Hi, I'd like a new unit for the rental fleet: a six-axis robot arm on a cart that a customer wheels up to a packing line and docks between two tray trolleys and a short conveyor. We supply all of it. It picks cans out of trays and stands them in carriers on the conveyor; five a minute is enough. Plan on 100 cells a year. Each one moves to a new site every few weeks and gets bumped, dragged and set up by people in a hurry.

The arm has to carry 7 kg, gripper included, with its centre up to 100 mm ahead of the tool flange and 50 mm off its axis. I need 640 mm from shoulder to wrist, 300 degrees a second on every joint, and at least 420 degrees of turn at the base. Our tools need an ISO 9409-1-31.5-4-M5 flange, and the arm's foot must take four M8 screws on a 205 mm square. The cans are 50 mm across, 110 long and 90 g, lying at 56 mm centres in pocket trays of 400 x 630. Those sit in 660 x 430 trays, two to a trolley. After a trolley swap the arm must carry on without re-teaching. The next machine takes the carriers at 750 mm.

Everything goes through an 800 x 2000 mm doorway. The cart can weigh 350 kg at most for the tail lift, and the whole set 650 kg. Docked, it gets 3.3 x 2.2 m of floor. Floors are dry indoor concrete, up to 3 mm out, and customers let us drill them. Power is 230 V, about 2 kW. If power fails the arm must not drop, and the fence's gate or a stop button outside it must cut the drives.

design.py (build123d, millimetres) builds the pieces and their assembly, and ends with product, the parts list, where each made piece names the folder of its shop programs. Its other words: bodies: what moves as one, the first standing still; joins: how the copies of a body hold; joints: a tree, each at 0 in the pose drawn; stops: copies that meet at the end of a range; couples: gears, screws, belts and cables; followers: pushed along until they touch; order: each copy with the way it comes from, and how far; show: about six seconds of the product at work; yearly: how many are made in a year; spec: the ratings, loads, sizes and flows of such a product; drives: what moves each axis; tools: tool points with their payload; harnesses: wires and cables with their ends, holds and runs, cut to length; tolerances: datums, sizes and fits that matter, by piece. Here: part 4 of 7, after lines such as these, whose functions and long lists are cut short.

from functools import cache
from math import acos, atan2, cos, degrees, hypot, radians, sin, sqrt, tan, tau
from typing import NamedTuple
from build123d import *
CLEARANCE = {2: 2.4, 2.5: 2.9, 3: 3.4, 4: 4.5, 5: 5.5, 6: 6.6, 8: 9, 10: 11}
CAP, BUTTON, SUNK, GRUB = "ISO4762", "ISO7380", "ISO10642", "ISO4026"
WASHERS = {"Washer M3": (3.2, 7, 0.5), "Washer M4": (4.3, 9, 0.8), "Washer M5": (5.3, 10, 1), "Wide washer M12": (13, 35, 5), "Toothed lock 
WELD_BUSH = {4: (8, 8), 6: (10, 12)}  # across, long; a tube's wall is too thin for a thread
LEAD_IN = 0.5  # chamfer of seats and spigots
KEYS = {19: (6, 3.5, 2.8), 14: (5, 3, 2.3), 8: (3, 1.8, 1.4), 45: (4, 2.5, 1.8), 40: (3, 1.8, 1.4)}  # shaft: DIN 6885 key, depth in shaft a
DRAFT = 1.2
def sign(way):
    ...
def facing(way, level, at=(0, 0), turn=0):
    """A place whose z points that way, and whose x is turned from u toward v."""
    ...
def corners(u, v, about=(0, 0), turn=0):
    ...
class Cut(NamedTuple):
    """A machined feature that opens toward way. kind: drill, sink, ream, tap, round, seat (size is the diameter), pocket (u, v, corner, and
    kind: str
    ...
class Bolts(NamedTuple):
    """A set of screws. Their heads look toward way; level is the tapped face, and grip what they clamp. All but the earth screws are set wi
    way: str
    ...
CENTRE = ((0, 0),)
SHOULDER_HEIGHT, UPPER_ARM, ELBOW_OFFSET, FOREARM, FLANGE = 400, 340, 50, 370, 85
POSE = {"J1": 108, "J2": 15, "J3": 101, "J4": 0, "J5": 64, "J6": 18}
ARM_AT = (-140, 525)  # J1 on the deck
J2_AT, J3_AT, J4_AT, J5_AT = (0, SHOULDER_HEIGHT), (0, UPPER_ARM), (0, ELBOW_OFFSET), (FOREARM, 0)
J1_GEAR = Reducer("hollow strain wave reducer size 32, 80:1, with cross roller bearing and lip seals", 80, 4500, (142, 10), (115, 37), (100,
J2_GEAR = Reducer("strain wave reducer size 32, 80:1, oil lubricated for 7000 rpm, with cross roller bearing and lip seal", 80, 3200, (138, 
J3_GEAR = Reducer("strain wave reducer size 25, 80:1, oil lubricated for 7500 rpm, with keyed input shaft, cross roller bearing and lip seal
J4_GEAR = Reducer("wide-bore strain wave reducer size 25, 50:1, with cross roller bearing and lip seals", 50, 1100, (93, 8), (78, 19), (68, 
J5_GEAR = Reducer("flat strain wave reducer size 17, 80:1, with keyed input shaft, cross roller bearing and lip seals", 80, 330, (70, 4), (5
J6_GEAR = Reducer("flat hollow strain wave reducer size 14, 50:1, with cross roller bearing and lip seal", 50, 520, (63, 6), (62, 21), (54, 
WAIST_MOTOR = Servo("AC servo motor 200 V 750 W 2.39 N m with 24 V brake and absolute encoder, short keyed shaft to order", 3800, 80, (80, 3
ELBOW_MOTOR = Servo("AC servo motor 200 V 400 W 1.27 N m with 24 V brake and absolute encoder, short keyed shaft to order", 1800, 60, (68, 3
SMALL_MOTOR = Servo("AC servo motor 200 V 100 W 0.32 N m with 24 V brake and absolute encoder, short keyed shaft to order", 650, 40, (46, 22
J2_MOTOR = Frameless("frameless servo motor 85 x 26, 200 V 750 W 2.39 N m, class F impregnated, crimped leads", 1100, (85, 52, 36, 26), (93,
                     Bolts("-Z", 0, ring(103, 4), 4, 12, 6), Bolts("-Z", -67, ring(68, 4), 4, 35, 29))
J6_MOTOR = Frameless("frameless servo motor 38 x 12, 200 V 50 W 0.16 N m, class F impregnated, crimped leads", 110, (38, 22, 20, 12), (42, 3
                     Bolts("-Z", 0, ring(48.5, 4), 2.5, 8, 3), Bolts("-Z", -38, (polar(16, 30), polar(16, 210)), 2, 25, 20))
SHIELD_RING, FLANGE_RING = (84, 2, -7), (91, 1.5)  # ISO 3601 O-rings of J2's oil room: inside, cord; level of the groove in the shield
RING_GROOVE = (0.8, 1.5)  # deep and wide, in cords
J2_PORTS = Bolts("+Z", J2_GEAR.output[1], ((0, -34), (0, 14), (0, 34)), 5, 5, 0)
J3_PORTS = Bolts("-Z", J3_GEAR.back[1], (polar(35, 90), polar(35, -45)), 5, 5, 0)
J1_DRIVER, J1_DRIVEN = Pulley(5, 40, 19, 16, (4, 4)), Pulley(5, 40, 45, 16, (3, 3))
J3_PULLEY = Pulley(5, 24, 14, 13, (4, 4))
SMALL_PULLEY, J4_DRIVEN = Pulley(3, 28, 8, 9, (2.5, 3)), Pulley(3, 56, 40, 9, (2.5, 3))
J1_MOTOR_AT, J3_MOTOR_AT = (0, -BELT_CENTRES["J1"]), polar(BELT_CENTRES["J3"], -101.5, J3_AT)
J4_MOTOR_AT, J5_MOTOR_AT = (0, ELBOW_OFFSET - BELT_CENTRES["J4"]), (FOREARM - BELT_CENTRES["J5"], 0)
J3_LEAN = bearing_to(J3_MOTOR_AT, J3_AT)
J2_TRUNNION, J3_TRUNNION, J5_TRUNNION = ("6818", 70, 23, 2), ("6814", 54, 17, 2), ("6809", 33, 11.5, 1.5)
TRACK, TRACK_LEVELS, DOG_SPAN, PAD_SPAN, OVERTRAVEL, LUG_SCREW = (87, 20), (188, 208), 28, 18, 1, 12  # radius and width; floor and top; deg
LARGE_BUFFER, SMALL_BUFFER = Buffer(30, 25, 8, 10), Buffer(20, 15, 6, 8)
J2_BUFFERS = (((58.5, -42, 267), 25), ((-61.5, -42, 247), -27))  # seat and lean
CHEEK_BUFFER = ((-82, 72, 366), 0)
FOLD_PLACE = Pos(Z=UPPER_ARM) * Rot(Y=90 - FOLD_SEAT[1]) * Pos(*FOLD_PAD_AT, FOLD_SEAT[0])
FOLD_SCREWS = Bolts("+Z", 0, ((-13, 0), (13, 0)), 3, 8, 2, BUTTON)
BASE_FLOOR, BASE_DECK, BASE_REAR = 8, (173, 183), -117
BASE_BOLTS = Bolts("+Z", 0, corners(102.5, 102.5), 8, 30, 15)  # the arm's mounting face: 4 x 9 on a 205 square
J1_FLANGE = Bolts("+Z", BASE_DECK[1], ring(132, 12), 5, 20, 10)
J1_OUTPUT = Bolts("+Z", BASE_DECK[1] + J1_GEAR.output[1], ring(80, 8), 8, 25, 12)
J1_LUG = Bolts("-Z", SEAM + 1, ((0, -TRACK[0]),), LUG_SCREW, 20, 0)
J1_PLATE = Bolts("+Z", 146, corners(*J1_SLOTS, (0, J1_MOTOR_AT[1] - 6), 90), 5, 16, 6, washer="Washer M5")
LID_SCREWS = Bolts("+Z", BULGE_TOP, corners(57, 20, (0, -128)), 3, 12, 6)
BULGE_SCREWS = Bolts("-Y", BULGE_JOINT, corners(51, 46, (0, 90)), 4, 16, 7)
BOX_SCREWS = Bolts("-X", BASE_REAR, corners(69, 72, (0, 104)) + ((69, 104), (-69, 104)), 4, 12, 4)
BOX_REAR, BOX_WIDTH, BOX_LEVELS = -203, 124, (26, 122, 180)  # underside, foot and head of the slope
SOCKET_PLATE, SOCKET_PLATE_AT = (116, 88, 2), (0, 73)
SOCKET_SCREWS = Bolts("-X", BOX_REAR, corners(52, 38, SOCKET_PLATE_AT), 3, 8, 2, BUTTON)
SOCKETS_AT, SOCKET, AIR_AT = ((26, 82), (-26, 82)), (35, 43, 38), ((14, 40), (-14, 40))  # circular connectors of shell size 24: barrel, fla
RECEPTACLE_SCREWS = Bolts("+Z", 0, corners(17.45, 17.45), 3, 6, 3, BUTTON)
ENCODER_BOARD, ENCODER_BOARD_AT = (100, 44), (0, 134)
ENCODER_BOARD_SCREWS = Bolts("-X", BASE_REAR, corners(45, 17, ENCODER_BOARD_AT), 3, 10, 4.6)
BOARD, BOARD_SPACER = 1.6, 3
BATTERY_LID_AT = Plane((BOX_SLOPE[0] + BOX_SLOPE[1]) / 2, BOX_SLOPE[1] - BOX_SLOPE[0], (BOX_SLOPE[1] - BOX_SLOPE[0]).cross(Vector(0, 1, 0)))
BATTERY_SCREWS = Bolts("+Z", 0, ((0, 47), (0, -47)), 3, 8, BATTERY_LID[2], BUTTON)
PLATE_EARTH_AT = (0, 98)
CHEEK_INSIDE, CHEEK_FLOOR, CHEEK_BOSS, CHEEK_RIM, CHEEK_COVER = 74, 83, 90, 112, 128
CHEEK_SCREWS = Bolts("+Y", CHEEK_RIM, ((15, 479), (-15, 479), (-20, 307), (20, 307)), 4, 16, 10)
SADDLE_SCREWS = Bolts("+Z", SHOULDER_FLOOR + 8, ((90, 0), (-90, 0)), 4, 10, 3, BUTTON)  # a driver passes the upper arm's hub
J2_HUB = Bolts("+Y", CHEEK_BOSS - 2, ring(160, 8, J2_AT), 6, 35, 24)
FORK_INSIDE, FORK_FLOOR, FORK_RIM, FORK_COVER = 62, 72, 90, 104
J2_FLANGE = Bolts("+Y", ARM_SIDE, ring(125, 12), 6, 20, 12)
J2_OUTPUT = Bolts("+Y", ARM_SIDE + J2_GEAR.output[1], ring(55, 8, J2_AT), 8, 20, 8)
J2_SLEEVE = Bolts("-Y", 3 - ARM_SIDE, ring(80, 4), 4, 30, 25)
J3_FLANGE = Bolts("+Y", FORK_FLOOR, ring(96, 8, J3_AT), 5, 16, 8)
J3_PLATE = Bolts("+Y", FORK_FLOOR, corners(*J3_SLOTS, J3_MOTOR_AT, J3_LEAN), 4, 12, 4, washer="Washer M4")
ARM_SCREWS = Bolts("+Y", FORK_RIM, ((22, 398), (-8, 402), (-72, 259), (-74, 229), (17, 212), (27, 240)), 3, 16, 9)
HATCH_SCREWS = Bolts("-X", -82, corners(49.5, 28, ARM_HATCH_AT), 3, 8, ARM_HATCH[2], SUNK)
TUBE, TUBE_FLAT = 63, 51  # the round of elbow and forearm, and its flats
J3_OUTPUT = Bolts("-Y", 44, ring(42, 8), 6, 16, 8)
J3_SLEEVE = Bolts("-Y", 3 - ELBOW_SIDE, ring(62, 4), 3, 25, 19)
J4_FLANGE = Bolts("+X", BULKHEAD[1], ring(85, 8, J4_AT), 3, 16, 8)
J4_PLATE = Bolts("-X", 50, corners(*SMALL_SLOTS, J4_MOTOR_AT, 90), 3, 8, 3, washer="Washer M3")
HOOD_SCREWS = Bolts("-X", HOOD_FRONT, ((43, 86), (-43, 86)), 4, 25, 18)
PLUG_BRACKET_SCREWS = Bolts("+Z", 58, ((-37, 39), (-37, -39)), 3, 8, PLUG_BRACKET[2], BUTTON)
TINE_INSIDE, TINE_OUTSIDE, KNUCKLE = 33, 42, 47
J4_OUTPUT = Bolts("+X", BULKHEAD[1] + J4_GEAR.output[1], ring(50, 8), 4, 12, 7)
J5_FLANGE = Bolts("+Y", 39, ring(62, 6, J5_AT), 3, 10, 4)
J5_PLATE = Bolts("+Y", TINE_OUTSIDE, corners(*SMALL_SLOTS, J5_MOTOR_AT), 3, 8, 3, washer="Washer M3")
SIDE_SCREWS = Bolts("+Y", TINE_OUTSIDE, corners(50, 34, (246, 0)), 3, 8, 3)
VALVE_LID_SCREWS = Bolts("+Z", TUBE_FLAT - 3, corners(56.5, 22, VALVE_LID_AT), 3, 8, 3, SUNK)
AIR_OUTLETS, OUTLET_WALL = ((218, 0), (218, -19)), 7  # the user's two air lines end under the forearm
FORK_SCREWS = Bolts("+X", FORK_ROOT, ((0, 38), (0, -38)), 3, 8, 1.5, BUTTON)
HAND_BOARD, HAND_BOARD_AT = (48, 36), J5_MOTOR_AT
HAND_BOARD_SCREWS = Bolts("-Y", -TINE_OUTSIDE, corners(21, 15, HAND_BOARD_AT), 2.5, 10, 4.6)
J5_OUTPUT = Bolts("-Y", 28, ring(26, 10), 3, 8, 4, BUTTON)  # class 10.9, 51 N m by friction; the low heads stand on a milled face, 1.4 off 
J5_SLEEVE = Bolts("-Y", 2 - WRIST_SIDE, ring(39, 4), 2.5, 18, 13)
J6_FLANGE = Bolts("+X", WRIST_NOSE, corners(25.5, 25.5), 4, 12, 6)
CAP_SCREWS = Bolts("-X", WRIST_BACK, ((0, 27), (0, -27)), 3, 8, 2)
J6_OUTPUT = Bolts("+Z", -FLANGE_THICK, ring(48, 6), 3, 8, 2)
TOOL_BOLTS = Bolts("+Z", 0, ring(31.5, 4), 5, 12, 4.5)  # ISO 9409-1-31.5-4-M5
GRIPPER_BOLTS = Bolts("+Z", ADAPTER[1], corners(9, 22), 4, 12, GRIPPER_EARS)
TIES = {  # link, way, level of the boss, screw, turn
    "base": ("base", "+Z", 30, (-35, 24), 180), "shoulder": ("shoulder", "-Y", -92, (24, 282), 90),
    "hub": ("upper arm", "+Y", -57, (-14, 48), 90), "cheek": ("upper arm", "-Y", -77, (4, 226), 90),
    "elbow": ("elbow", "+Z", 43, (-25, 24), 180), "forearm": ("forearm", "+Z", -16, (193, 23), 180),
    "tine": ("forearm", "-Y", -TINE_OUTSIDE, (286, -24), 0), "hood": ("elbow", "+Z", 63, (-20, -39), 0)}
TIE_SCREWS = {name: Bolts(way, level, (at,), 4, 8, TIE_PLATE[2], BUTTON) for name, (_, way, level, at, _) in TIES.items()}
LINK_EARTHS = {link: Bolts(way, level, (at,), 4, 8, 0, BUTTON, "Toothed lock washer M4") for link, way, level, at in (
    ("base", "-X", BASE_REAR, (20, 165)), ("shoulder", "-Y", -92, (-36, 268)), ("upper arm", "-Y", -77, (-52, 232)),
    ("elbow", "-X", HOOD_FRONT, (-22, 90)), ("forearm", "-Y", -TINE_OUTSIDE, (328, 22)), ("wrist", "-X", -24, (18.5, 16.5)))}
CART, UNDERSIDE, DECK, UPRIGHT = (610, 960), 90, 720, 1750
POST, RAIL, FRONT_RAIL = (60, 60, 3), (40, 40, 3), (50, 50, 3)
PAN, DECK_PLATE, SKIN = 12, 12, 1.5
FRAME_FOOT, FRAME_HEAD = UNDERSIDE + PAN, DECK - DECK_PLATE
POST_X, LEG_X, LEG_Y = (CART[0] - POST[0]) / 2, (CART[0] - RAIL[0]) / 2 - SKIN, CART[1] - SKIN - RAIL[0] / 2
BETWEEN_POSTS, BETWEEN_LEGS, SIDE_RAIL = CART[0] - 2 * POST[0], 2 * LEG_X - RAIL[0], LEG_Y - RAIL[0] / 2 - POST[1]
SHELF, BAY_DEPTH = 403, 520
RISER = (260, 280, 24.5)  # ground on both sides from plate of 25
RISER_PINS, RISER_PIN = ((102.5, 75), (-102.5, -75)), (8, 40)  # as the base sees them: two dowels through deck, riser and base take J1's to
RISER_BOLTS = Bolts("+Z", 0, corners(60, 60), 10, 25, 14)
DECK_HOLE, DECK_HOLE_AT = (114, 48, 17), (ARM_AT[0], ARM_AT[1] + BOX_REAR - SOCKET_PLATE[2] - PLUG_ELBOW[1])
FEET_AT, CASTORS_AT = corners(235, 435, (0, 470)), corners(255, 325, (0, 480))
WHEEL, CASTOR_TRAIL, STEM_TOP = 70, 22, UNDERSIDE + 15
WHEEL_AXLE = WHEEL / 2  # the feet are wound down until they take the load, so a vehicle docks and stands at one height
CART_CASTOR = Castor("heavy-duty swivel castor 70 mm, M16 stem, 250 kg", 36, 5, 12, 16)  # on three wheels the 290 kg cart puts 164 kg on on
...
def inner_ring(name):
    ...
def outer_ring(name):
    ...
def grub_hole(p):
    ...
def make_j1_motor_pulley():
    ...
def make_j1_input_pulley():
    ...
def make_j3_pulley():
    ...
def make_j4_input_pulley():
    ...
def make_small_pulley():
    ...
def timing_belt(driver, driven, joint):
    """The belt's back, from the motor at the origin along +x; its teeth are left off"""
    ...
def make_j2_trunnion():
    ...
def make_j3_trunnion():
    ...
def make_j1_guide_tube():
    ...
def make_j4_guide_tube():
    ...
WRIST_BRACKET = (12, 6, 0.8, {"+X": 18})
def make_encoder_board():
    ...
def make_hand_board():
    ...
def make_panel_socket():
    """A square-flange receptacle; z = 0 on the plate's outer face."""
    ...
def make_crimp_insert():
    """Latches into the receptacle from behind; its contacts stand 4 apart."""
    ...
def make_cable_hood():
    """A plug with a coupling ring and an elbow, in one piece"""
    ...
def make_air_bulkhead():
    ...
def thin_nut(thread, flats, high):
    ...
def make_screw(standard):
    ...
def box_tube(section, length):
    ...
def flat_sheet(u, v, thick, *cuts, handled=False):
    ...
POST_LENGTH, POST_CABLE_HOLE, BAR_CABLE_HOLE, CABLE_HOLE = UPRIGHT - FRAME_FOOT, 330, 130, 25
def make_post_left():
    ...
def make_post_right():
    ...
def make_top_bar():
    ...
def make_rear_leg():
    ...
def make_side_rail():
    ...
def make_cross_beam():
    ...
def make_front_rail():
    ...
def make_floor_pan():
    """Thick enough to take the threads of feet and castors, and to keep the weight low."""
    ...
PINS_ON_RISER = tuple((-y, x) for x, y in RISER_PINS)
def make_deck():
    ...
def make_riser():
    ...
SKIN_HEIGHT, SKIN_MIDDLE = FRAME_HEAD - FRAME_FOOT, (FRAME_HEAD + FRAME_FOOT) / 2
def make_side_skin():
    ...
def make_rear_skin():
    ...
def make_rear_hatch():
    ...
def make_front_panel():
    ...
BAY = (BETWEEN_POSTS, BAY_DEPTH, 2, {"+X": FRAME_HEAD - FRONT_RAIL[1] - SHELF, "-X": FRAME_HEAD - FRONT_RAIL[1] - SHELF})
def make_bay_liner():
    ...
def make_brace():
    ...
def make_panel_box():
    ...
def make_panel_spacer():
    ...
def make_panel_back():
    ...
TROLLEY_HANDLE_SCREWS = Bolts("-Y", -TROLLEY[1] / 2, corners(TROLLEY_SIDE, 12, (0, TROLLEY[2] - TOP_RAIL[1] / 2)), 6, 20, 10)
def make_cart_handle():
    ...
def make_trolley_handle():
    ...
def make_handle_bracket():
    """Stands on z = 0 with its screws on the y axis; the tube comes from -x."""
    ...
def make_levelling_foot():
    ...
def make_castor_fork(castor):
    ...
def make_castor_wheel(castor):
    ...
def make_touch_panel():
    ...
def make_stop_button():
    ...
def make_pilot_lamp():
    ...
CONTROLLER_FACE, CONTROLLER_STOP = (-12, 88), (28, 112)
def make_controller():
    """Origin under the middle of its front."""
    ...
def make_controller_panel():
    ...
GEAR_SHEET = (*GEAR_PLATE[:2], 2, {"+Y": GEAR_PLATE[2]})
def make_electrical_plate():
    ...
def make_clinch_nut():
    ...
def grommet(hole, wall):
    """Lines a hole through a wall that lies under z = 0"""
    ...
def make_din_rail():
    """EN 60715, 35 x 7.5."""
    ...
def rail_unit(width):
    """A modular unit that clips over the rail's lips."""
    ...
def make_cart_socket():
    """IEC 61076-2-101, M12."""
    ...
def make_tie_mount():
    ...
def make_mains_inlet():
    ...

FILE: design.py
def make_tray_lip():
    return box_tube(TRAY_LIP, RUNNER)


def make_tray_stop():
    """Its mitred face leads the tray down to its place"""
    high, wide, long = TRAY_STOP
    with BuildPart() as stop:
        pad(polygon((-high / 2, 0), (high / 2, high * tan(radians(STOP_MITRE))), (high / 2, long), (-high / 2, long)), "Y", -wide / 2, wide / 2)
    return stop.part


def make_stack_rail():
    return box_tube(STACK_RAIL, RUNNER - NOSE)

def tube_plug(section, head=1.5, edge=0, gap=0):
    u, v, wall = section
    with BuildPart() as plug:
        pad(oblong(u, v, 1.5 * wall), "Z", 0, -head)
        if edge:
            trim(outline(((-v, 10, 1), (-v, 1 - head, 1), (v / 2 - edge + 0.5, edge - head, edge), (v / 2 - 0.5, 10, 1))), "X", -u, u)
        pad(oblong(u - 2 * (wall + gap), v - 2 * (wall + gap), wall / 2), "Z", 0, 4 + edge / 3)
        pocket(oblong(u - 2 * (wall + gap) - 5, v - 2 * (wall + gap) - 5, 1), "Z", -head / 2 * bool(edge), 30)
    return plug.part


def make_rail_nose():
    return tube_plug(STACK_RAIL, NOSE, 36, NOSE_GAP)


def make_stack_board():
    return flat_sheet(380, 560, 6)


def make_tray():
    hollow, mouth = oblong(POCKET_TRAY[0] + 2 * TRAY_PLAY, POCKET_TRAY[1] + 2 * TRAY_PLAY, 3), TRAY[2] - 10
    with BuildPart() as tray:
        pad(oblong(*TRAY[:2], 6), "Z", TRAY[2], 0, edge=3)
        pocket(hollow, "Z", TRAY_FLOOR, mouth)
        pocket(hollow, "Z", mouth, TRAY[2], -25)
    return tray.part


POCKET_X = tuple((k - (POCKETS[0] - 1) / 2) * POCKET_PITCH[0] for k in range(POCKETS[0]))
POCKET_Y = tuple((k - POCKETS[1] / 2) * POCKET_PITCH[1] for k in range(POCKETS[1]))
CAN_LEVEL, LAYER = POCKET_FLOOR + CAN[0] / 2, POCKET_FLOOR + CAN[0] - POCKET_NEST


def make_pocket_tray():
    sill, end = CAN[0] - 2 * POCKET_SILL, POCKET_TRAY[1] / 2
    with BuildPart() as trough:
        turned((0, -end), (sill, -end), *(p for y in POCKET_Y for p in ((sill, y - 1), (CAN[0], y - 1), (CAN[0], y + CAN[1]), (sill, y + CAN[1]))), (sill, end), (0, end))
    with BuildPart() as tray:
        pad(oblong(*POCKET_TRAY[:2], 3), "Z", 0, POCKET_TRAY[2])
        add([facing("+Y", 0, (x, z)) * trough.part for x in POCKET_X for z in (CAN_LEVEL, CAN_LEVEL - LAYER)], mode=Mode.SUBTRACT)
        for y in POCKET_Y[1:]:
            pocket(oblong(POCKET_TRAY[0], 8, 0, (0, y - 7.5)), "Z", POCKET_FLOOR - 3, POCKET_TRAY[2])
    return tray.part


def cans(count):
    """Workpieces end to end along z."""
    (d, long), (neck, out), pitch = CAN, CAN_NECK, POCKET_PITCH[1]
    steps = [p for k in range(count) for p in ((neck, k * pitch), (d, k * pitch, 1), (d, k * pitch + long, 2), (neck, k * pitch + long))]
    end = (count - 1) * pitch + long + out
    with BuildPart() as row:
        turned((0, 0), *steps[1:], (neck, end), (0, end))
    return row.part


# ---------------------------------------------------------------- conveyor

BED_X = (CONVEYOR_X[0] + END_PLATE, CONVEYOR_X[1] - END_PLATE)
PLATES_X = (BED_X[0] - END_PLATE / 2, BED_X[1] + END_PLATE / 2)
ROLLERS_X, ROLLER_LEVEL = (PLATES_X[0] - TAKE_UP, PLATES_X[1]), CONVEYOR[1] - ROLLER[0] / 2
BLOCK_FACE, JACK_SCREW = PLATES_X[0] + TAKE_UP_AT[0] + TAKE_UP_BLOCK[2] / 2, 40
TAKE_UP_SCREWS = Bolts("+X", BLOCK_FACE, tuple((s * TAKE_UP_AT[1], ROLLER_LEVEL) for s in (1, -1)), 6, JACK_SCREW, ROLLERS_X[0] + ROLLER_STUB[0] / 2 + JACK_SCREW - BLOCK_FACE, GRUB)
TAKE_UP_HOLE = Cut("tap", "+Z", 0, CENTRE, TAKE_UP_SCREWS.size, TAKE_UP_BLOCK[2] + 2.5)


def conveyor_section():
    """Outline of the extruded bed with its two guides, and the hollow in which the belt comes back."""
    half, bed, guide = CONVEYOR[0] / 2, CONVEYOR[1], CONVEYOR[2]
    lane = half - GUIDE
    return ((-half, 0), (half, 0), (half, guide), (lane, guide), (lane, bed), (-lane, bed), (-lane, guide), (-half, guide)), corners(half - 4, bed / 2 - 4, (0, bed / 2))


KNOB_HOLES = Cut("drill", "-Y", -CONVEYOR[0] / 2, tuple((x, KNOB_LEVEL) for x in GUIDE_KNOBS), KNOB_HOLE, GUIDE + 1)
BED_HOLES = [KNOB_HOLES, GATE_SCREWS.tapped(wall=GUIDE)]
STRIP_HOLES = Cut("tap", "-Y", -GUIDE_STRIP[0] / 2, tuple((x, 0) for x in GUIDE_KNOBS), 6, GUIDE_STRIP[0] + 3)


def make_conveyor_bed():
    rim, hollow = conveyor_section()
    with BuildPart() as bed:
        pad(polygon(*rim), "X", *BED_X)
        pocket(polygon(*hollow), "X", *BED_X)
        machine(*BED_HOLES)
    return bed.part


def make_guide_strip():
    with BuildPart() as strip:
        pad(oblong(*GUIDE_STRIP), "X", *BED_X)
        machine(STRIP_HOLES)
    return strip.part


def make_conveyor_end_plate():
    """The slot takes the flats of a roller's stub: the idler's lie against its end, the drum's against the take-up screws."""
    with BuildPart() as plate:
        pad(oblong(END_PLATE, CONVEYOR[2], 0, (0, CONVEYOR[2] / 2)), "Z", 0, GUIDE)
        pocket(oblong(END_PLATE + ROLLER_STUB[0], ROLLER_STUB[1] + 0.2, 3, (END_PLATE / 2, ROLLER_LEVEL)), "Z", 0, GUIDE)
    return plate.part


def make_jack_block():
    with BuildPart() as block:
        pad(oblong(*TAKE_UP_BLOCK[:2]), "Z", -TAKE_UP_BLOCK[2], 0)
        machine(TAKE_UP_HOLE)
    return block.part


def make_roller():
    (outside, length, axle), (drop, taper) = ROLLER, ROLLER_CROWN
    half = (axle + 0.1, length / 2), (outside - drop, length / 2), (outside, length / 2 - taper)
    with BuildPart() as shell:
        turned(*half, *((d, -z) for d, z in half[::-1]))
        sleeve(0, outside - 9.9, 9.9 - length / 2, length / 2 - 9.9, Mode.SUBTRACT)
    return shell.part


def make_roller_axle():
    (outside, length, axle), (stub, flats, end), half = ROLLER, ROLLER_STUB, CONVEYOR[0] / 2
    with BuildPart() as part:
        sleeve(0, stub, -end, end)
        trim(oblong(2 * stub, flats), "Z", -end, end)
        sleeve(0, axle, GUIDE - half, half - GUIDE)
        sleeve(0, outside - 10, 10 - length / 2, length / 2 - 10)  # motor and bearings
    return part.part


def make_conveyor_belt():
    discs, half = [(x, ROLLER_LEVEL, ROLLER[0] / 2) for x in ROLLERS_X], FLAT_BELT[0] / 2
    with BuildPart() as belt:
        pad(outline(discs, -FLAT_BELT[1]), "Y", -half, half)
        pocket(outline(discs), "Y", -half, half)
    return belt.part


def make_stop_gate():
    (wide, high, deep), (pin, _), face = GATE, GATE_PIN, GATE_SCREWS.level
    with BuildPart() as body:
        pad(oblong(wide, high, 3, GATE_AT), "Y", face, face + deep, edge=2)
        pad(oblong(wide + 24, 38, 3, (GATE_AT[0], CONVEYOR[1])), "Y", face, GATE_SCREWS.top)
        pocket(disc(pin + 0.1, GATE_AT), "Y", face, face + 24)
        pocket(oblong(pin + 6.1, pin + 6.1, 0, GATE_AT), "Y", face + 24, face + 30 + GATE_STROKE)
        machine(GATE_SCREWS.clear())
    return body.part


def make_gate_pin():
    (pin, out), face = GATE_PIN, GATE_SCREWS.level
    with BuildPart() as part:
        pad(disc(pin, GATE_AT), "Y", face + 24, face - out, edge=2)
        pad(oblong(pin + 6, pin + 6, 0, GATE_AT), "Y", face + 24, face + 30)
    return part.part


def leg_section():
    """Outline and hollow of an 80 x 80 profile with two 8 mm T-slots in each face."""
    half, inside = CONVEYOR_LEG[0] / 2, CONVEYOR_LEG[1] / 2
    side = [(at + s * u, deep - half) for at in LEG_SLOTS for s in (-1, 1) for u, deep in LEG_SLOT[::-s]]
    return [(a * u - b * v, b * u + a * v) for a, b in ((1, 0), (0, 1), (-1, 0), (0, -1)) for u, v in ((-half, -half), *side)], corners(inside, inside)


def make_conveyor_leg():
    rim, hollow = leg_section()
    with BuildPart() as leg:
        pad(polygon(*rim), "Z", 0, CONVEYOR_UNDER - LEG_FOOT[2] - LEG_LIFT)
        pocket(polygon(*hollow), "Z", 0, CONVEYOR_UNDER)
    return leg.part


FOOT_HOLES = [Cut("tap", "+Z", LEG_FOOT[2], LEVELLERS_AT, LEVELLER[1], LEG_FOOT[2] + 5), Cut("drill", "+Z", LEG_FOOT[2], ((88, 0), (-88, 0)), 13, LEG_FOOT[2] + 1),
              STRAP_FOOT_SCREWS._replace(level=-LEG_FOOT[1] / 2, spots=tuple((x - LEGS_X[0], z - LEG_LIFT) for x, z in STRAP_FOOT_SCREWS.spots)).tapped()]


def make_conveyor_foot():
    return flat_sheet(*LEG_FOOT, *FOOT_HOLES)


def make_conveyor_levelling_foot():
    """A key in the top of its stem turns it."""
    wide, stem, top = LEVELLER
    with BuildPart() as foot:
        turned((0, 0), (wide, 0, 1), (wide, 6), (20, 12), (stem, 12), (stem, top, 1), (0, top))
        pocket(hexagon(6), "Z", top, top - 6)
    return foot.part


def make_guide_knob():
    with BuildPart() as knob:
        turned((0, -10), (6, -10, LEAD_IN), (6, 0), (18, 0), (18, 32, 2), (0, 32))
    return knob.part


def make_carrier():
    with BuildPart() as carrier:
        pad(oblong(*CARRIER[:2], 14), "Z", 0, CARRIER[2], DRAFT, 3)
        with BuildPart(mode=Mode.SUBTRACT) as core:  # cored from below
            pad(oblong(CARRIER[0] - 6, CARRIER[1] - 6, 11), "Z", 0, CARRIER[2] - 3, DRAFT, CARRIER_FILLET)
            pocket(disc(CAN[0] + 8), "Z", CARRIER[2], CARRIER_FLOOR - 3, DRAFT, 3)
            pocket(disc(CAN[0] + 9 + 2 * CARRIER_MOUTH), "Z", CARRIER[2], CARRIER[2] - 3 * CARRIER_MOUTH, 30)
            fillet(core.faces(Select.LAST).filter_by(GeomType.CONE).sort_by(Axis.Z)[-1].edges().filter_by(GeomType.CIRCLE), CARRIER_FILLET)
        pocket(disc(CAN[0] + 2), "Z", CARRIER[2], CARRIER_FLOOR, DRAFT, CARRIER_FILLET)
        pocket(disc(CAN[0] + 2 + 2 * CARRIER_MOUTH), "Z", CARRIER[2], CARRIER[2] - 2 * CARRIER_MOUTH, 30)
    return carrier.part


# ---------------------------------------------------------------- dock

DOCK_RAIL_HOLES = [Cut("tap", "-Y", 0, tuple((dock, DOCK_LEVEL) for dock in DOCKS), DOCK_THREAD, DOCK_RAIL[2] + 4),
                   Cut("ream", "-Y", 0, tuple((dock + x, DOCK_LEVEL) for dock in DOCKS[1:] for x in DOCK_MAGNETS), DOCK_HOLE, DOCK_RAIL[2] + 1),
                   Cut("drill", "-Y", 0, DOCK_BOLTS.spots, DOCK_HOLE, DOCK_RAIL[2] + 1),
                   Cut("drill", "+Z", DOCK_RAIL[2], ANCHORS, 13.5, DOCK_RAIL[2] + 1), STRAP_SCREWS.tapped(wall=DOCK_RAIL[2])]
DOCK_PLATE_HOLES = Cut("tap", "+Z", DOCK_PLATE[2], tuple((x, DOCK_LEVEL) for x in DOCK_CLAMPS), DOCK_THREAD, DOCK_PLATE[2] + 4)


def make_dock_rail():
    wide, high, wall = DOCK_RAIL
    with BuildPart() as rail:
        pad(polygon((0, 0), (wide, 0), (wide, wall), (wall, wall), (wall, high), (0, high)), "X", -DOCK_LENGTH / 2, DOCK_LENGTH / 2)
        machine(*DOCK_RAIL_HOLES)
    return rail.part


def make_dock_plate():
    """Hangs under a vehicle's rear; its slot takes the rail's pin."""
    (wide, high, thick), hole = DOCK_PLATE, DOCK_PIN + 0.3
    with BuildPart() as plate:
        pad(oblong(wide, high, 0, (0, UNDERSIDE - high / 2)), "Z", 0, thick)
        with BuildSketch():
            with Locations((0, DOCK_LEVEL)):
                SlotCenterToCenter(2 * DOCK_FLOAT, hole, rotation=90)
        extrude(amount=thick, mode=Mode.SUBTRACT)
        machine(DOCK_PLATE_HOLES)
    return plate.part


def make_dock_pin():
    with BuildPart() as pin:
        turned((0, -DOCK_RAIL[2]), (DOCK_THREAD, -DOCK_RAIL[2], 1), (DOCK_THREAD, 0), (DOCK_PIN, 0), (DOCK_PIN, 14), (10, 32), (0, 32))
        pocket(hexagon(5), "Z", 32, 26)
    return pin.part


def make_dock_magnet():
    """Pressed in from behind the rail up to its collar, which takes the pull."""
    with BuildPart() as magnet:
        turned((0, -DOCK_MAGNET), (DOCK_HOLE + 0.04, -DOCK_MAGNET, LEAD_IN), (DOCK_HOLE + 0.04, 0), (DOCK_HOLE + 4, 0), (DOCK_HOLE + 4, 3, LEAD_IN), (0, 3))
    return magnet.part


def make_dock_strap():
    """Lies on the rail's toe and stands against the edge of the conveyor's foot plate."""
    (long, leg, wall), low, face, hole = STRAP, STRAP_SCREWS.level, STRAP_FOOT_SCREWS.level, CLEARANCE[STRAP_FOOT_SCREWS.size]
    with BuildPart() as strap:
        pad(polygon((face - leg, low), (face, low), (face, low + leg), (face - wall, low + leg), (face - wall, low + wall), (face - leg, low + wall)), "X", LEGS_X[0] - long / 2, LEGS_X[0] + long / 2)
        machine(STRAP_SCREWS.clear(), Cut("slot", "-Y", STRAP_FOOT_SCREWS.top, STRAP_FOOT_SCREWS.spots, (hole + 2 * STRAP_FLOAT, hole, 90), wall + 1, "upright slots"))
    return strap.part


# ---------------------------------------------------------------- where things stand

FRAME = {"cart": Location(), "riser": Pos(*ARM_AT, DECK), "panel": facing("+Y", PANEL_FRONT, (0, PANEL_HEIGHT)), "controller": Pos(*CONTROLLER_AT, SHELF + BAY[2]),
         "left trolley": Pos(-TROLLEY_AT[0], TROLLEY_AT[1]), "right trolley": Pos(*TROLLEY_AT)}
FRAME["dock"], FRAME["conveyor"] = DOCK, LINE = Pos(Y=DOCK_Y), Pos(0, CONVEYOR_Y, CONVEYOR_UNDER)
FRAME["base"] = BASE = FRAME["riser"] * Pos(Z=RISER[2]) * Rot(Z=90)
FRAME["shoulder"] = SHOULDER = BASE * Rot(Z=POSE["J1"])
FRAME["upper arm"] = ARM = SHOULDER * Pos(Z=SHOULDER_HEIGHT) * Rot(Y=POSE["J2"])
FRAME["elbow"] = ELBOW = ARM * Pos(Z=UPPER_ARM) * Rot(Y=POSE["J3"] - 90)
FRAME["forearm"] = FORE = ELBOW * Pos(Z=ELBOW_OFFSET) * Rot(X=POSE["J4"])
FRAME["wrist"] = WRIST = FORE * Pos(X=FOREARM) * Rot(Y=POSE["J5"])
FRAME["tool"] = TOOL = WRIST * facing("+X", FLANGE, turn=90 + POSE["J6"])
LEFT, RIGHT = TROLLEYS = FRAME["left trolley"], FRAME["right trolley"]

# Reducers, then motor plates with x toward their reducer
G1, G2 = BASE * facing("+Z", J1_FLANGE.level), ARM * facing("+Y", J2_FLANGE.level)
G3, G4 = ARM * facing("-Y", J3_FLANGE.top, J3_AT), ELBOW * facing("+X", J4_FLANGE.level, J4_AT)
G5, G6 = FORE * facing("-Y", J5_FLANGE.top, J5_AT), WRIST * facing("+X", J6_FLANGE.level)
M1, M3 = BASE * facing("+Z", J1_PLATE.level, J1_MOTOR_AT, 90), ARM * facing("+Y", J3_PLATE.level, J3_MOTOR_AT, J3_LEAN)
M4, M5 = ELBOW * facing("+X", J4_PLATE.top, J4_MOTOR_AT, 90), FORE * facing("+Y", J5_PLATE.level, J5_MOTOR_AT)
M2, M6 = G2 * Pos(Z=J2_GEAR.back[1]), G6 * Pos(Z=J6_GEAR.back[1])
J2_OUT = G2 * Rot(Z=-POSE["J2"])
OIL_PORTS = [[frame * place for place in ports.places] for frame, ports in ((J2_OUT, J2_PORTS), (G3, J3_PORTS))]
ABOUT, OVER = Rot(Z=180), Rot(X=180)
PULLEYS = {
    "J1 motor": (J1_DRIVER, M1 * Pos(Z=WAIST_MOTOR.shaft[1]) * OVER), "J1 input": (J1_DRIVEN, G1 * Pos(Z=J1_GEAR.shaft[1])),
    "J3 motor": (J3_PULLEY, M3 * ABOUT * Pos(Z=ELBOW_MOTOR.shaft[2])), "J3 input": (J3_PULLEY, G3 * Pos(Z=J3_GEAR.shaft[1])),
    "J4 motor": (SMALL_PULLEY, M4 * Pos(Z=SMALL_MOTOR.shaft[1]) * OVER), "J4 input": (J4_DRIVEN, G4 * Pos(Z=J4_GEAR.shaft[1])),
    "J5 motor": (SMALL_PULLEY, M5 * ABOUT * Pos(Z=SMALL_MOTOR.shaft[2])), "J5 input": (SMALL_PULLEY, G5 * Pos(Z=J5_GEAR.shaft[1]))}
SOCKET_FACE = BOX_REAR - SOCKET_PLATE[2]
SOCKETS = [BASE * facing("-X", SOCKET_FACE, at) for at in SOCKETS_AT]
BULKHEADS = [(BASE * facing("-X", SOCKET_FACE, at), SOCKET_PLATE[2]) for at in AIR_AT] + [(FORE * facing("-Z", -TUBE_FLAT, at, 30), OUTLET_WALL) for at in AIR_OUTLETS]
REAR_SOCKETS = {name: facing("+Y", CART[1], at) for name, at in CART_SOCKETS.items()}
EARTH_STUD = BASE * facing("+X", BOX_REAR, PLATE_EARTH_AT)
PANEL_FACE, GEAR_RAIL = facing("-Y", PANEL_FRONT, (0, PANEL_HEIGHT)), facing("-Y", GEAR_FACE, (0, DIN_HEIGHT))
BREAKER, SUPPLY = GEAR_RAIL * Pos(X=55), GEAR_RAIL * Pos(X=-30)
TIE_PLACES = {name: FRAME[link] * facing(way, level, at, turn) for name, (link, way, level, at, turn) in TIES.items()}
TIE_MOUNTS = {"mains rear": facing("+Z", FRAME_FOOT, (235, 560), 90), "mains side": facing("+Z", FRAME_FOOT, (235, 180), 90), "mains front": facing("+Z", FRAME_FOOT, (140, 100)),
              "panel front": facing("-Z", SHELF - RAIL[1], (LEG_X, 150), 90), "panel rear": facing("-Z", SHELF - RAIL[1], (LEG_X, 600), 90),
              "guard": facing("+Z", SHELF, (LEG_X, 720), 90), **{f"leg {n}": facing("+Y", CONVEYOR_Y + CONVEYOR_LEG[0] / 2, (LEGS_X[0], z), 90) for n, z in enumerate((400, 580), 1)},
              **{f"bed {n}": LINE * facing("+Y", CONVEYOR[0] / 2, (x, 15)) for n, x in enumerate((-300, -620, -940), 1)}}
WRIST_TIE = M6 * facing("-Z", J6_MOTOR.brake_bolts.top, J6_MOTOR.brake_bolts.spots[1], 270) * Pos(X=2)
STOP_PADS = [BASE * Pos(Z=TRACK_LEVELS[0]) * Rot(Z=90 + TRACK_END), BASE * Pos(Z=TRACK_LEVELS[1]) * Rot(Z=90 - TRACK_END) * OVER]
JACKS = [LINE * facing("+X", BLOCK_FACE, at) for at in TAKE_UP_SCREWS.spots]
DRIVE_END, IDLER_END = (LINE * facing("+Y", 0, (x, ROLLER_LEVEL)) for x in ROLLERS_X)

TROLLEY_FLOOR, TROLLEY_TOP = UNDERSIDE + SILL[1] + SKIN, TROLLEY[2] + SKIN
WHEEL_PLATES = [trolley * Rot(Z=turn) * Pos(0, -WHEEL_PLATE_Y) for trolley in TROLLEYS for turn in (0, 180)]
FEET = [Pos(*at) for at in FEET_AT] + [plate * Pos(*at) for plate in WHEEL_PLATES for at in TROLLEY_FEET]
FOOT_LIFTS = [0] * len(FEET_AT) + [lift for _ in TROLLEYS for lift in (0, PARKING_FOOT) for _ in TROLLEY_FEET]
CASTORS = [Pos(*at) for at in CASTORS_AT] + [plate * Pos(*at) for plate in WHEEL_PLATES for at in TROLLEY_CASTORS]
WHEELS = [castor * facing("+X", 0, (CASTOR_TRAIL, WHEEL_AXLE)) for castor in CASTORS]
ENDS = [trolley * Rot(Z=turn) * Pos(Y=(SILL[0] - TROLLEY[1]) / 2) for trolley in TROLLEYS for turn in (0, 180)]
TRAYS = [trolley * Pos(0, y, TROLLEY_TOP + TRAY_RAIL[1]) for trolley in TROLLEYS for y in TRAY_Y]
LIP_AT = ((TRAY[0] + TRAY_LIP[0]) / 2 + TRAY_PLAY, TROLLEY_TOP + TRAY_RAIL[1] + TRAY_LIP[1] / 2)
EMPTY_STACKS = {2: 1, 3: 7, 4: 4}  # tray: pocket trays in it
EMPTY_TRAYS = [TRAYS[tray - 1] * Pos(Z=TRAY_FLOOR + k * POCKET_TRAY[2]) for tray, count in EMPTY_STACKS.items() for k in range(count)]
FULL_TRAYS = [LEFT * Pos(0, -385, TROLLEY_FLOOR + STACK_RAIL[1] + k * LAYER) for k in range(4)] + [EMPTY_TRAYS[0] * Pos(Z=POCKET_TRAY[2] + k * LAYER) for k in range(2)]
LANE_Y, BELT_LEVEL = CONVEYOR_Y + GUIDE_STRIP[0] / 2, CONVEYOR_UNDER + CONVEYOR[1] + FLAT_BELT[1]
STILL_TO_PICK = [(x, y) for i, x in enumerate(POCKET_X) for j, y in enumerate(POCKET_Y) if i < 5 or i == 5 and j < 2]

# Every set of screws: the body that carries it, its frame, its pattern
FIXINGS = {
    **{name: (link if link in ("shoulder", "upper arm", "elbow", "forearm", "wrist", "tool") else "cart", FRAME[link], bolts) for link, sets in {
        "cart": {"front panel": FRONT_SCREWS, "rear hatch": REAR_SCREWS, "handle": HANDLE_SCREWS, "electrical plate": GEAR_PLATE_SCREWS, "rail": DIN_SCREWS, "earth": EARTH_SCREW},
        "riser": {"riser": RISER_BOLTS}, "panel": {"panel back": PANEL_SCREWS}, "controller": {"controller": CONTROLLER_SCREWS},
        "left trolley": {"left handle": TROLLEY_HANDLE_SCREWS}, "right trolley": {"right handle": TROLLEY_HANDLE_SCREWS}, "dock": {"strap": STRAP_SCREWS, "strap foot": STRAP_FOOT_SCREWS, "dock": DOCK_BOLTS},
        "conveyor": {"stop gate": GATE_SCREWS, "take-up": TAKE_UP_SCREWS},
        "base": {"base": BASE_BOLTS, "J1 flange": J1_FLANGE, "J1 plate": J1_PLATE, "motor lid": LID_SCREWS, "motor cover": BULGE_SCREWS, "connector box": BOX_SCREWS, "connector plate": SOCKET_SCREWS,
                 "encoder board": ENCODER_BOARD_SCREWS, "base tie": TIE_SCREWS["base"]},
        "shoulder": {"J1 output": J1_OUTPUT, "J2 output": J2_OUTPUT, "J2 hub": J2_HUB, "J1 lug": J1_LUG, "saddle": SADDLE_SCREWS, "shoulder tie": TIE_SCREWS["shoulder"],
                     "left shoulder cover": CHEEK_SCREWS, "right shoulder cover": CHEEK_SCREWS.on("-Y", -CHEEK_RIM)},
        "upper arm": {"J2 flange": J2_FLANGE, "J2 trunnion": J2_SLEEVE, "J3 flange": J3_FLANGE, "J3 plate": J3_PLATE, "arm hatch": HATCH_SCREWS,
                      "hub tie": TIE_SCREWS["hub"], "cheek tie": TIE_SCREWS["cheek"], "left arm cover": ARM_SCREWS, "right arm cover": ARM_SCREWS.on("-Y", -FORK_RIM)},
        "elbow": {"J3 output": J3_OUTPUT, "J3 trunnion": J3_SLEEVE, "J4 flange": J4_FLANGE, "J4 plate": J4_PLATE, "hood": HOOD_SCREWS, "elbow tie": TIE_SCREWS["elbow"],
                  "hood tie": TIE_SCREWS["hood"], "plug bracket": PLUG_BRACKET_SCREWS},
        "forearm": {"J4 output": J4_OUTPUT, "J5 flange": J5_FLANGE, "J5 plate": J5_PLATE, "fork plate": FORK_SCREWS, "valve lid": VALVE_LID_SCREWS,
                    "hand board": HAND_BOARD_SCREWS, "forearm tie": TIE_SCREWS["forearm"], "tine tie": TIE_SCREWS["tine"],
                    "left forearm cover": SIDE_SCREWS, "right forearm cover": SIDE_SCREWS.on("-Y", -TINE_OUTSIDE)},
        "wrist": {"J5 output": J5_OUTPUT, "J5 trunnion": J5_SLEEVE, "J6 flange": J6_FLANGE, "wrist cap": CAP_SCREWS},
        "tool": {"J6 output": J6_OUTPUT, "adapter": TOOL_BOLTS, "gripper": GRIPPER_BOLTS}}.items() for name, bolts in sets.items()},
    "J1 motor": ("cart", M1, WAIST_MOTOR.bolts), "J3 motor": ("upper arm", M3, ELBOW_MOTOR.bolts), "J4 motor": ("elbow", M4, SMALL_MOTOR.bolts), "J5 motor": ("forearm", M5, SMALL_MOTOR.bolts),
    "J2 motor": ("upper arm", M2, J2_MOTOR.bolts), "J2 brake": ("upper arm", M2, J2_MOTOR.brake_bolts), "J6 motor": ("wrist", M6, J6_MOTOR.bolts),
    "J6 brake": ("wrist", M6, J6_MOTOR.brake_bolts._replace(spots=J6_MOTOR.brake_bolts.spots[:1])),
    "wrist tie": ("wrist", M6 * Pos(Z=-WRIST_BRACKET[2]), J6_MOTOR.brake_bolts._replace(spots=J6_MOTOR.brake_bolts.spots[1:])),
    **{f"{link} earth": ("cart" if link == "base" else link, FRAME[link], bolts) for link, bolts in LINK_EARTHS.items()},
    "battery lid": ("cart", BASE * BATTERY_LID_AT, BATTERY_SCREWS), **{f"receptacle {n}": ("cart", place, RECEPTACLE_SCREWS) for n, place in enumerate(SOCKETS, 1)},
    "stop pad": ("upper arm", ARM * FOLD_PLACE, FOLD_SCREWS), "finger 1": ("jaw 1", TOOL, FINGER_SCREWS), "finger 2": ("jaw 2", TOOL * ABOUT, FINGER_SCREWS),

    **{name + " pulley": (name, place, Bolts("+X", key_floor(p) + KEYS[p.bore][0] + p.grub[1], grub_hole(p).spots, *p.grub, 0, GRUB)) for name, (p, place) in PULLEYS.items()}}
SCREW_NAMES = {CAP: "Cap screw", BUTTON: "Button screw", SUNK: "Countersunk screw", GRUB: "Set screw"}


def screws(standard):
    return [frame * place * make_screw(standard) for _, frame, bolts in FIXINGS.values() if bolts.standard == standard for place in bolts.places]


def washers(kind):
    bore, outside, thick = WASHERS[kind]
    return [frame * place * Pos(Z=-thick) * plain_ring(bore, outside, 0, thick) for _, frame, bolts in FIXINGS.values() if bolts.washer == kind for place in bolts.places]


def weld_bushes(*names):
    return [frame * facing(b.way, b.level, at) * plain_ring(b.size, WELD_BUSH[b.size][0], -WELD_BUSH[b.size][1], 0) for _, frame, b in map(FIXINGS.get, names) for at in b.spots]


def keyed(size):
    return [name for name, (p, _) in PULLEYS.items() if KEYS[p.bore][0] == size]


def keys(size):
    return [place * Pos(X=key_floor(p)) * make_key(p) for p, place in map(PULLEYS.get, keyed(size))]


def each(piece, places):
    return [place * piece for place in places]


if __name__ == "__main__":
    SIDES = (-1, 1)
    assembly = Compound(children=[
        Pos(Z=UNDERSIDE) * make_floor_pan(),  # Floor pan-1
        Pos(-POST_X, POST[1] / 2, FRAME_FOOT) * make_post_left(),  # Post left-1
        Pos(POST_X, POST[1] / 2, FRAME_FOOT) * make_post_right(),  # Post right-1
        Pos(0, POST[1] / 2, UPRIGHT - POST[0] / 2) * make_top_bar(),  # Top bar-1
        *each(make_rear_leg(), [Pos(s * LEG_X, LEG_Y, FRAME_FOOT) for s in SIDES]),  # Rear leg
        *each(make_side_rail(), [facing("+Y", POST[1], (s * LEG_X, z - RAIL[1] / 2)) for z in (SHELF, FRAME_HEAD) for s in SIDES]),  # Side rail
        *each(make_cross_beam(), [facing("+X", -BETWEEN_LEGS / 2, (y, z - RAIL[1] / 2)) for y, z in ((BAY_DEPTH - 20, SHELF), (ARM_AT[1] - 105, FRAME_HEAD), (ARM_AT[1] + 105, FRAME_HEAD), (LEG_Y, FRAME_HEAD))]),  # Cross beam
        *each(make_front_rail(), [facing("+X", -BETWEEN_POSTS / 2, (FRONT_RAIL[0] / 2, z - FRONT_RAIL[1] / 2)) for z in (SHELF, FRAME_HEAD)]),  # Front rail
        Pos(0, BAY_DEPTH / 2, SHELF) * make_bay_liner(),  # Bay liner-1
        Pos(Z=FRAME_HEAD) * make_deck(),  # Deck-1
        *each(make_side_skin(), [facing(way, sign(way) * (CART[0] / 2 - SKIN), ((CART[1] + POST[1]) / 2, SKIN_MIDDLE)) for way in ("-X", "+X")]),  # Side skin
        facing("-Y", CART[1]) * make_rear_skin(),  # Rear skin-1
        facing("-Y", REAR_SCREWS.top) * make_rear_hatch(),  # Rear hatch-1
        *weld_bushes("front panel", "rear hatch"),  # Weld bush M4
        *weld_bushes("handle", "left handle", "right handle"),  # Weld bush M6
        facing("+Y", POST[1], (POST_X, POST_CABLE_HOLE)) * grommet(disc(CABLE_HOLE), POST[2]),  # Post grommet-1
        Pos(BAR_CABLE_HOLE, POST[1] / 2, UPRIGHT - POST[0] + POST[2]) * grommet(disc(CABLE_HOLE), POST[2] + SKIN),  # Panel grommet-1
        Pos(*DECK_HOLE_AT, DECK) * grommet(oblong(*DECK_HOLE), DECK_PLATE),  # Deck grommet-1
        facing("-Y", 0) * make_front_panel(),  # Front panel-1
        *each(make_brace(), [Plane((s * (POST_X + 14), POST[1] + BRACE_RUN, DECK), (0, 1, 1), (0, -1, 1)).location for s in SIDES]),  # Brace
        FRAME["riser"] * make_riser(),  # Riser-1
        *each(plain_ring(0, RISER_PIN[0], 0, RISER_PIN[1]), [FRAME["riser"] * Pos(*at, (RISER[2] - RISER_PIN[1]) / 2) for at in PINS_ON_RISER]),  # Riser dowel
        FRAME["panel"] * make_panel_box(),  # Panel box-1
        *each(make_panel_spacer(), [FRAME["panel"] * Pos(*at) for at in PANEL_POSTS]),  # Panel spacer
        FRAME["panel"] * Pos(Z=PANEL[2]) * make_panel_back(),  # Panel back-1
        PANEL_FACE * make_touch_panel(),  # Touch panel-1
        PANEL_FACE * Pos(Z=3) * flat_sheet(*SCREEN, 2),  # Touch screen-1
        PANEL_FACE * Pos(*STOP_AT) * make_stop_button(),  # Stop button-1
        PANEL_FACE * Pos(*STOP_AT, -SKIN - 5) * thin_nut(22, 27, 5),  # Stop button nut-1
        PANEL_FACE * Pos(*LAMP_AT) * make_pilot_lamp(),  # Pilot lamp-1
        PANEL_FACE * Pos(*LAMP_AT, -SKIN - 4) * thin_nut(8, 13, 4),  # Pilot lamp nut-1
        facing("+X", 10 - HANDLE_SCREWS.spots[0][0], (-HANDLE_OUT, HANDLE_HEIGHT)) * make_cart_handle(),  # Cart handle-1
        *each(make_trolley_handle(), [t * facing("+X", 10 - TROLLEY_SIDE, (-TROLLEY[1] / 2 - HANDLE_OUT, TROLLEY[2] - TOP_RAIL[1] / 2)) for t in TROLLEYS]),  # Trolley handle
        *each(make_handle_bracket(), [frame * facing("-Y", b.level, (s * b.spots[0][0], b.spots[0][1] - 12), 90 - 90 * s) for _, frame, b in map(FIXINGS.get, ("handle", "left handle", "right handle")) for s in SIDES]),  # Handle bracket
        *each(make_levelling_foot(), [foot * Pos(Z=lift) for foot, lift in zip(FEET, FOOT_LIFTS)]),  # Levelling foot
        *each(thin_nut(16, 24, 8), [foot * Pos(Z=UNDERSIDE - 8) for foot in FEET]),  # Foot lock nut
        *each(make_castor_fork(CART_CASTOR), CASTORS[:4]),  # Cart castor fork
        *each(make_castor_wheel(CART_CASTOR), WHEELS[:4]),  # Cart castor wheel
        *each(make_castor_fork(TROLLEY_CASTOR), CASTORS[4:]),  # Castor fork
        *each(make_castor_wheel(TROLLEY_CASTOR), WHEELS[4:]),  # Castor wheel
        FRAME["controller"] * make_controller(),  # Controller-1
        FRAME["controller"] * make_controller_panel(),  # Controller panel-1
        FRAME["controller"] * facing("-Y", -4, CONTROLLER_STOP) * make_stop_button(),  # Controller stop button-1
        Pos(0, GEAR_PLATE_Y, FRAME_FOOT) * make_electrical_plate(),  # Electrical plate-1
        *each(make_clinch_nut(), [facing("+Y", GEAR_FACE + GEAR_SHEET[2], at) for at in DIN_SCREWS.spots]),  # Clinch nut
        GEAR_RAIL * make_din_rail(),  # DIN rail-1
        BREAKER * rail_unit(36),  # Breaker-1
        SUPPLY * rail_unit(72),  # Power supply-1
        REAR_SOCKETS["guard"] * make_cart_socket(),  # Guard socket-1
        REAR_SOCKETS["line"] * make_cart_socket(),  # Line socket-1
        *each(thin_nut(CART_SOCKET[0], 24, 4), [place * Pos(Z=-SKIN - 4) for place in REAR_SOCKETS.values()]),  # Socket nut
        facing("+Y", CART[1], MAINS_AT) * make_mains_inlet(),  # Mains inlet-1
        *each(make_tie_mount(), TIE_MOUNTS.values()),  # Tie mount

        BASE * make_base(),  # Base-1
        BASE * Pos(Z=TRACK_LEVELS[0]) * Rot(Z=90) * make_stop_dog(),  # Stop dog-1
        *each(make_stop_pad(), STOP_PADS),  # Stop pad
        BASE * make_motor_lid(),  # Motor lid-1
        BASE * make_motor_cover(),  # Motor cover-1
        BASE * make_connector_box(),  # Connector box-1
        BASE * facing("+X", SOCKET_FACE) * make_connector_plate(),  # Connector plate-1
        *each(plain_ring(3, 4, -5, 0), [BASE * facing("-X", BOX_REAR, at) for at in SOCKET_SCREWS.spots] + [BASE * BATTERY_LID_AT * Pos(*at) for at in BATTERY_SCREWS.spots]),  # Threaded insert
        BASE * BATTERY_LID_AT * make_battery_lid(),  # Battery lid-1
        EARTH_STUD * Pos(Z=-SOCKET_PLATE[2]) * plain_ring(0, 4, 0, 10),  # Earth stud-1
        EARTH_STUD * plain_ring(4.3, 8, 0, 0.5),  # Earth lock washer-1
        EARTH_STUD * Pos(Z=0.5) * thin_nut(4, 7, 3.2),  # Earth nut-1
        *each(make_panel_socket(), SOCKETS),  # Panel socket
        *each(make_crimp_insert(), SOCKETS),  # Crimp insert
        *each(make_cable_hood(), [place * Rot(Z=90) for place in SOCKETS]),  # Cable plug
        *each(make_air_bulkhead(), [place for place, _ in BULKHEADS]),  # Air bulkhead
        *each(thin_nut(12, 15, 4), [place * Pos(Z=-wall - 4) for place, wall in BULKHEADS]),  # Bulkhead nut
        BASE * facing("-X", BASE_REAR - BOARD_SPACER, ENCODER_BOARD_AT, 180) * make_encoder_board(),  # Encoder board-1
        FORE * facing("-Y", -TINE_OUTSIDE - BOARD_SPACER, HAND_BOARD_AT) * make_hand_board(),  # Hand board-1
        *each(plain_ring(3.2, 6, 0, BOARD_SPACER), [link * facing(b.way, b.level, at) for link, b in ((BASE, ENCODER_BOARD_SCREWS), (FORE, HAND_BOARD_SCREWS)) for at in b.spots]),  # Board spacer
        G1 * circular_spline(J1_GEAR),  # J1 circular spline-1
        G1 * Rot(Z=POSE["J1"]) * flexspline(J1_GEAR),  # J1 flexspline-1
        G1 * wave_generator(J1_GEAR),  # J1 wave generator-1
        M1 * servo_stator(WAIST_MOTOR),  # J1 stator-1
        M1 * servo_rotor(WAIST_MOTOR),  # J1 rotor-1
        M1 * servo_brake(WAIST_MOTOR),  # J1 brake-1
        M1 * servo_encoder(WAIST_MOTOR),  # J1 encoder-1
        M1 * make_j1_motor_plate(),  # J1 motor plate-1
        PULLEYS["J1 motor"][1] * make_j1_motor_pulley(),  # J1 motor pulley-1
        PULLEYS["J1 input"][1] * make_j1_input_pulley(),  # J1 input pulley-1
        M1 * timing_belt(J1_DRIVER, J1_DRIVEN, "J1"),  # J1 belt-1
        SHOULDER * Pos(Z=J1_OUTPUT.top) * make_j1_guide_tube(),  # J1 guide tube-1

        SHOULDER * make_shoulder(),  # Shoulder-1
        SHOULDER * make_saddle_cover(),  # Saddle cover-1
        *each(make_buffer(LARGE_BUFFER), [SHOULDER * leaning(*seat) for seat in J2_BUFFERS]),  # J2 buffer
        *each(make_shoulder_cover(), [SHOULDER, SHOULDER * ABOUT]),  # Shoulder cover
        SHOULDER * facing("+Y", J2_HUB.level, J2_AT) * make_j2_hub(),  # J2 hub-1
        G2 * circular_spline(J2_GEAR),  # J2 circular spline-1
        J2_OUT * flexspline(J2_GEAR),  # J2 flexspline-1
        G2 * wave_generator(J2_GEAR),  # J2 wave generator-1
        M2 * make_j2_motor_housing(),  # J2 motor housing-1
        M2 * make_j2_motor_shield(),  # J2 motor shield-1
        M2 * Pos(Z=SHIELD_RING[2]) * o_ring((SHIELD_GROOVE[0] + J2_MOTOR.shield[0]) / 2, SHIELD_RING[1]),  # J2 shield O-ring-1
        M2 * Pos(Z=RING_GROOVE[0] * FLANGE_RING[1] / 2) * o_ring(sum(FLANGE_RING), FLANGE_RING[1]),  # J2 flange O-ring-1
        *each(oil_plug(vent=True), [ports[0] for ports in OIL_PORTS]),  # Vent plug
        *each(oil_plug(), [port for ports in OIL_PORTS for port in ports[1:]]),  # Oil plug
        M2 * preload_washer(J2_MOTOR),  # J2 spring washer-1
        M2 * make_j2_motor_shaft(),  # J2 motor shaft-1
        M2 * frameless_stator(J2_MOTOR),  # J2 stator-1
        M2 * frameless_rotor(J2_MOTOR),  # J2 rotor-1
        *each(inner_ring("6003"), [M2 * facing(way, z) for way, z in zip(("+Z", "-Z"), motor_levels(J2_MOTOR))]),  # J2 rotor bearing inner
        *each(outer_ring("6003"), [M2 * facing(way, z) for way, z in zip(("+Z", "-Z"), motor_levels(J2_MOTOR))]),  # J2 rotor bearing outer
        M2 * shaft_seal(J2_MOTOR),  # J2 shaft seal-1
        M2 * facing("-Z", motor_levels(J2_MOTOR)[0]) * make_circlip(),  # J2 circlip-1
        M2 * flat_brake(J2_MOTOR),  # J2 brake-1
        M2 * brake_hub(J2_MOTOR),  # J2 brake hub-1
        M2 * brake_disc(J2_MOTOR),  # J2 brake disc-1
        M2 * ring_encoder(J2_MOTOR),  # J2 encoder-1
        M2 * code_disc(J2_MOTOR),  # J2 code disc-1
        ARM * facing("-Y", J2_SLEEVE.level) * make_j2_trunnion(),  # J2 trunnion-1
        ARM * facing("+Y", J2_SLEEVE.level - J2_TRUNNION[2]) * inner_ring("6818"),  # J2 bearing inner-1
        ARM * facing("+Y", J2_SLEEVE.level - J2_TRUNNION[2]) * outer_ring("6818"),  # J2 bearing outer-1

        ARM * make_upper_arm(),  # Upper arm-1
        ARM * make_arm_cover_left(),  # Arm cover left-1
        ARM * make_arm_cover_right(),  # Arm cover right-1
        ARM * facing("-X", HATCH_SCREWS.level, turn=180) * make_arm_hatch(),  # Arm hatch-1
        ARM * leaning(*CHEEK_BUFFER) * make_buffer(SMALL_BUFFER),  # J3 buffer-1
        ARM * FOLD_PLACE * make_fold_pad(),  # J3 stop pad-1
        G3 * circular_spline(J3_GEAR),  # J3 circular spline-1
        G3 * Rot(Z=90 - POSE["J3"]) * flexspline(J3_GEAR),  # J3 flexspline-1
        G3 * wave_generator(J3_GEAR),  # J3 wave generator-1
        M3 * ABOUT * servo_stator(ELBOW_MOTOR),  # J3 stator-1
        M3 * ABOUT * servo_rotor(ELBOW_MOTOR),  # J3 rotor-1
        M3 * ABOUT * servo_brake(ELBOW_MOTOR),  # J3 brake-1
        M3 * ABOUT * servo_encoder(ELBOW_MOTOR),  # J3 encoder-1
        M3 * make_j3_motor_plate(),  # J3 motor plate-1
        *each(make_j3_pulley(), [PULLEYS["J3 motor"][1], PULLEYS["J3 input"][1]]),  # J3 pulley
        M3 * timing_belt(J3_PULLEY, J3_PULLEY, "J3"),  # J3 belt-1
        ELBOW * facing("-Y", J3_SLEEVE.level) * make_j3_trunnion(),  # J3 trunnion-1
        ELBOW * facing("+Y", J3_SLEEVE.level - J3_TRUNNION[2]) * inner_ring("6814"),  # J3 bearing inner-1
        ELBOW * facing("+Y", J3_SLEEVE.level - J3_TRUNNION[2]) * outer_ring("6814"),  # J3 bearing outer-1

        ELBOW * make_elbow(),  # Elbow-1
        ELBOW * make_elbow_hood(),  # Elbow hood-1
        G4 * circular_spline(J4_GEAR),  # J4 circular spline-1
        G4 * Rot(Z=POSE["J4"]) * flexspline(J4_GEAR),  # J4 flexspline-1
        G4 * wave_generator(J4_GEAR),  # J4 wave generator-1
        *each(servo_stator(SMALL_MOTOR), [M4, M5 * ABOUT]),  # Small stator
        *each(servo_rotor(SMALL_MOTOR), [M4, M5 * ABOUT]),  # Small rotor
        *each(servo_brake(SMALL_MOTOR), [M4, M5 * ABOUT]),  # Small brake
        *each(servo_encoder(SMALL_MOTOR), [M4, M5 * ABOUT]),  # Small encoder
        *each(make_small_motor_plate(), [M4, M5]),  # Small motor plate
        *each(make_small_pulley(), [PULLEYS[name][1] for name in ("J4 motor", "J5 motor", "J5 input")]),  # Small pulley
        PULLEYS["J4 input"][1] * make_j4_input_pulley(),  # J4 input pulley-1
        M4 * timing_belt(SMALL_PULLEY, J4_DRIVEN, "J4"),  # J4 belt-1
        FORE * facing("+X", J4_OUTPUT.top) * make_j4_guide_tube(),  # J4 guide tube-1

        FORE * make_forearm(),  # Forearm-1
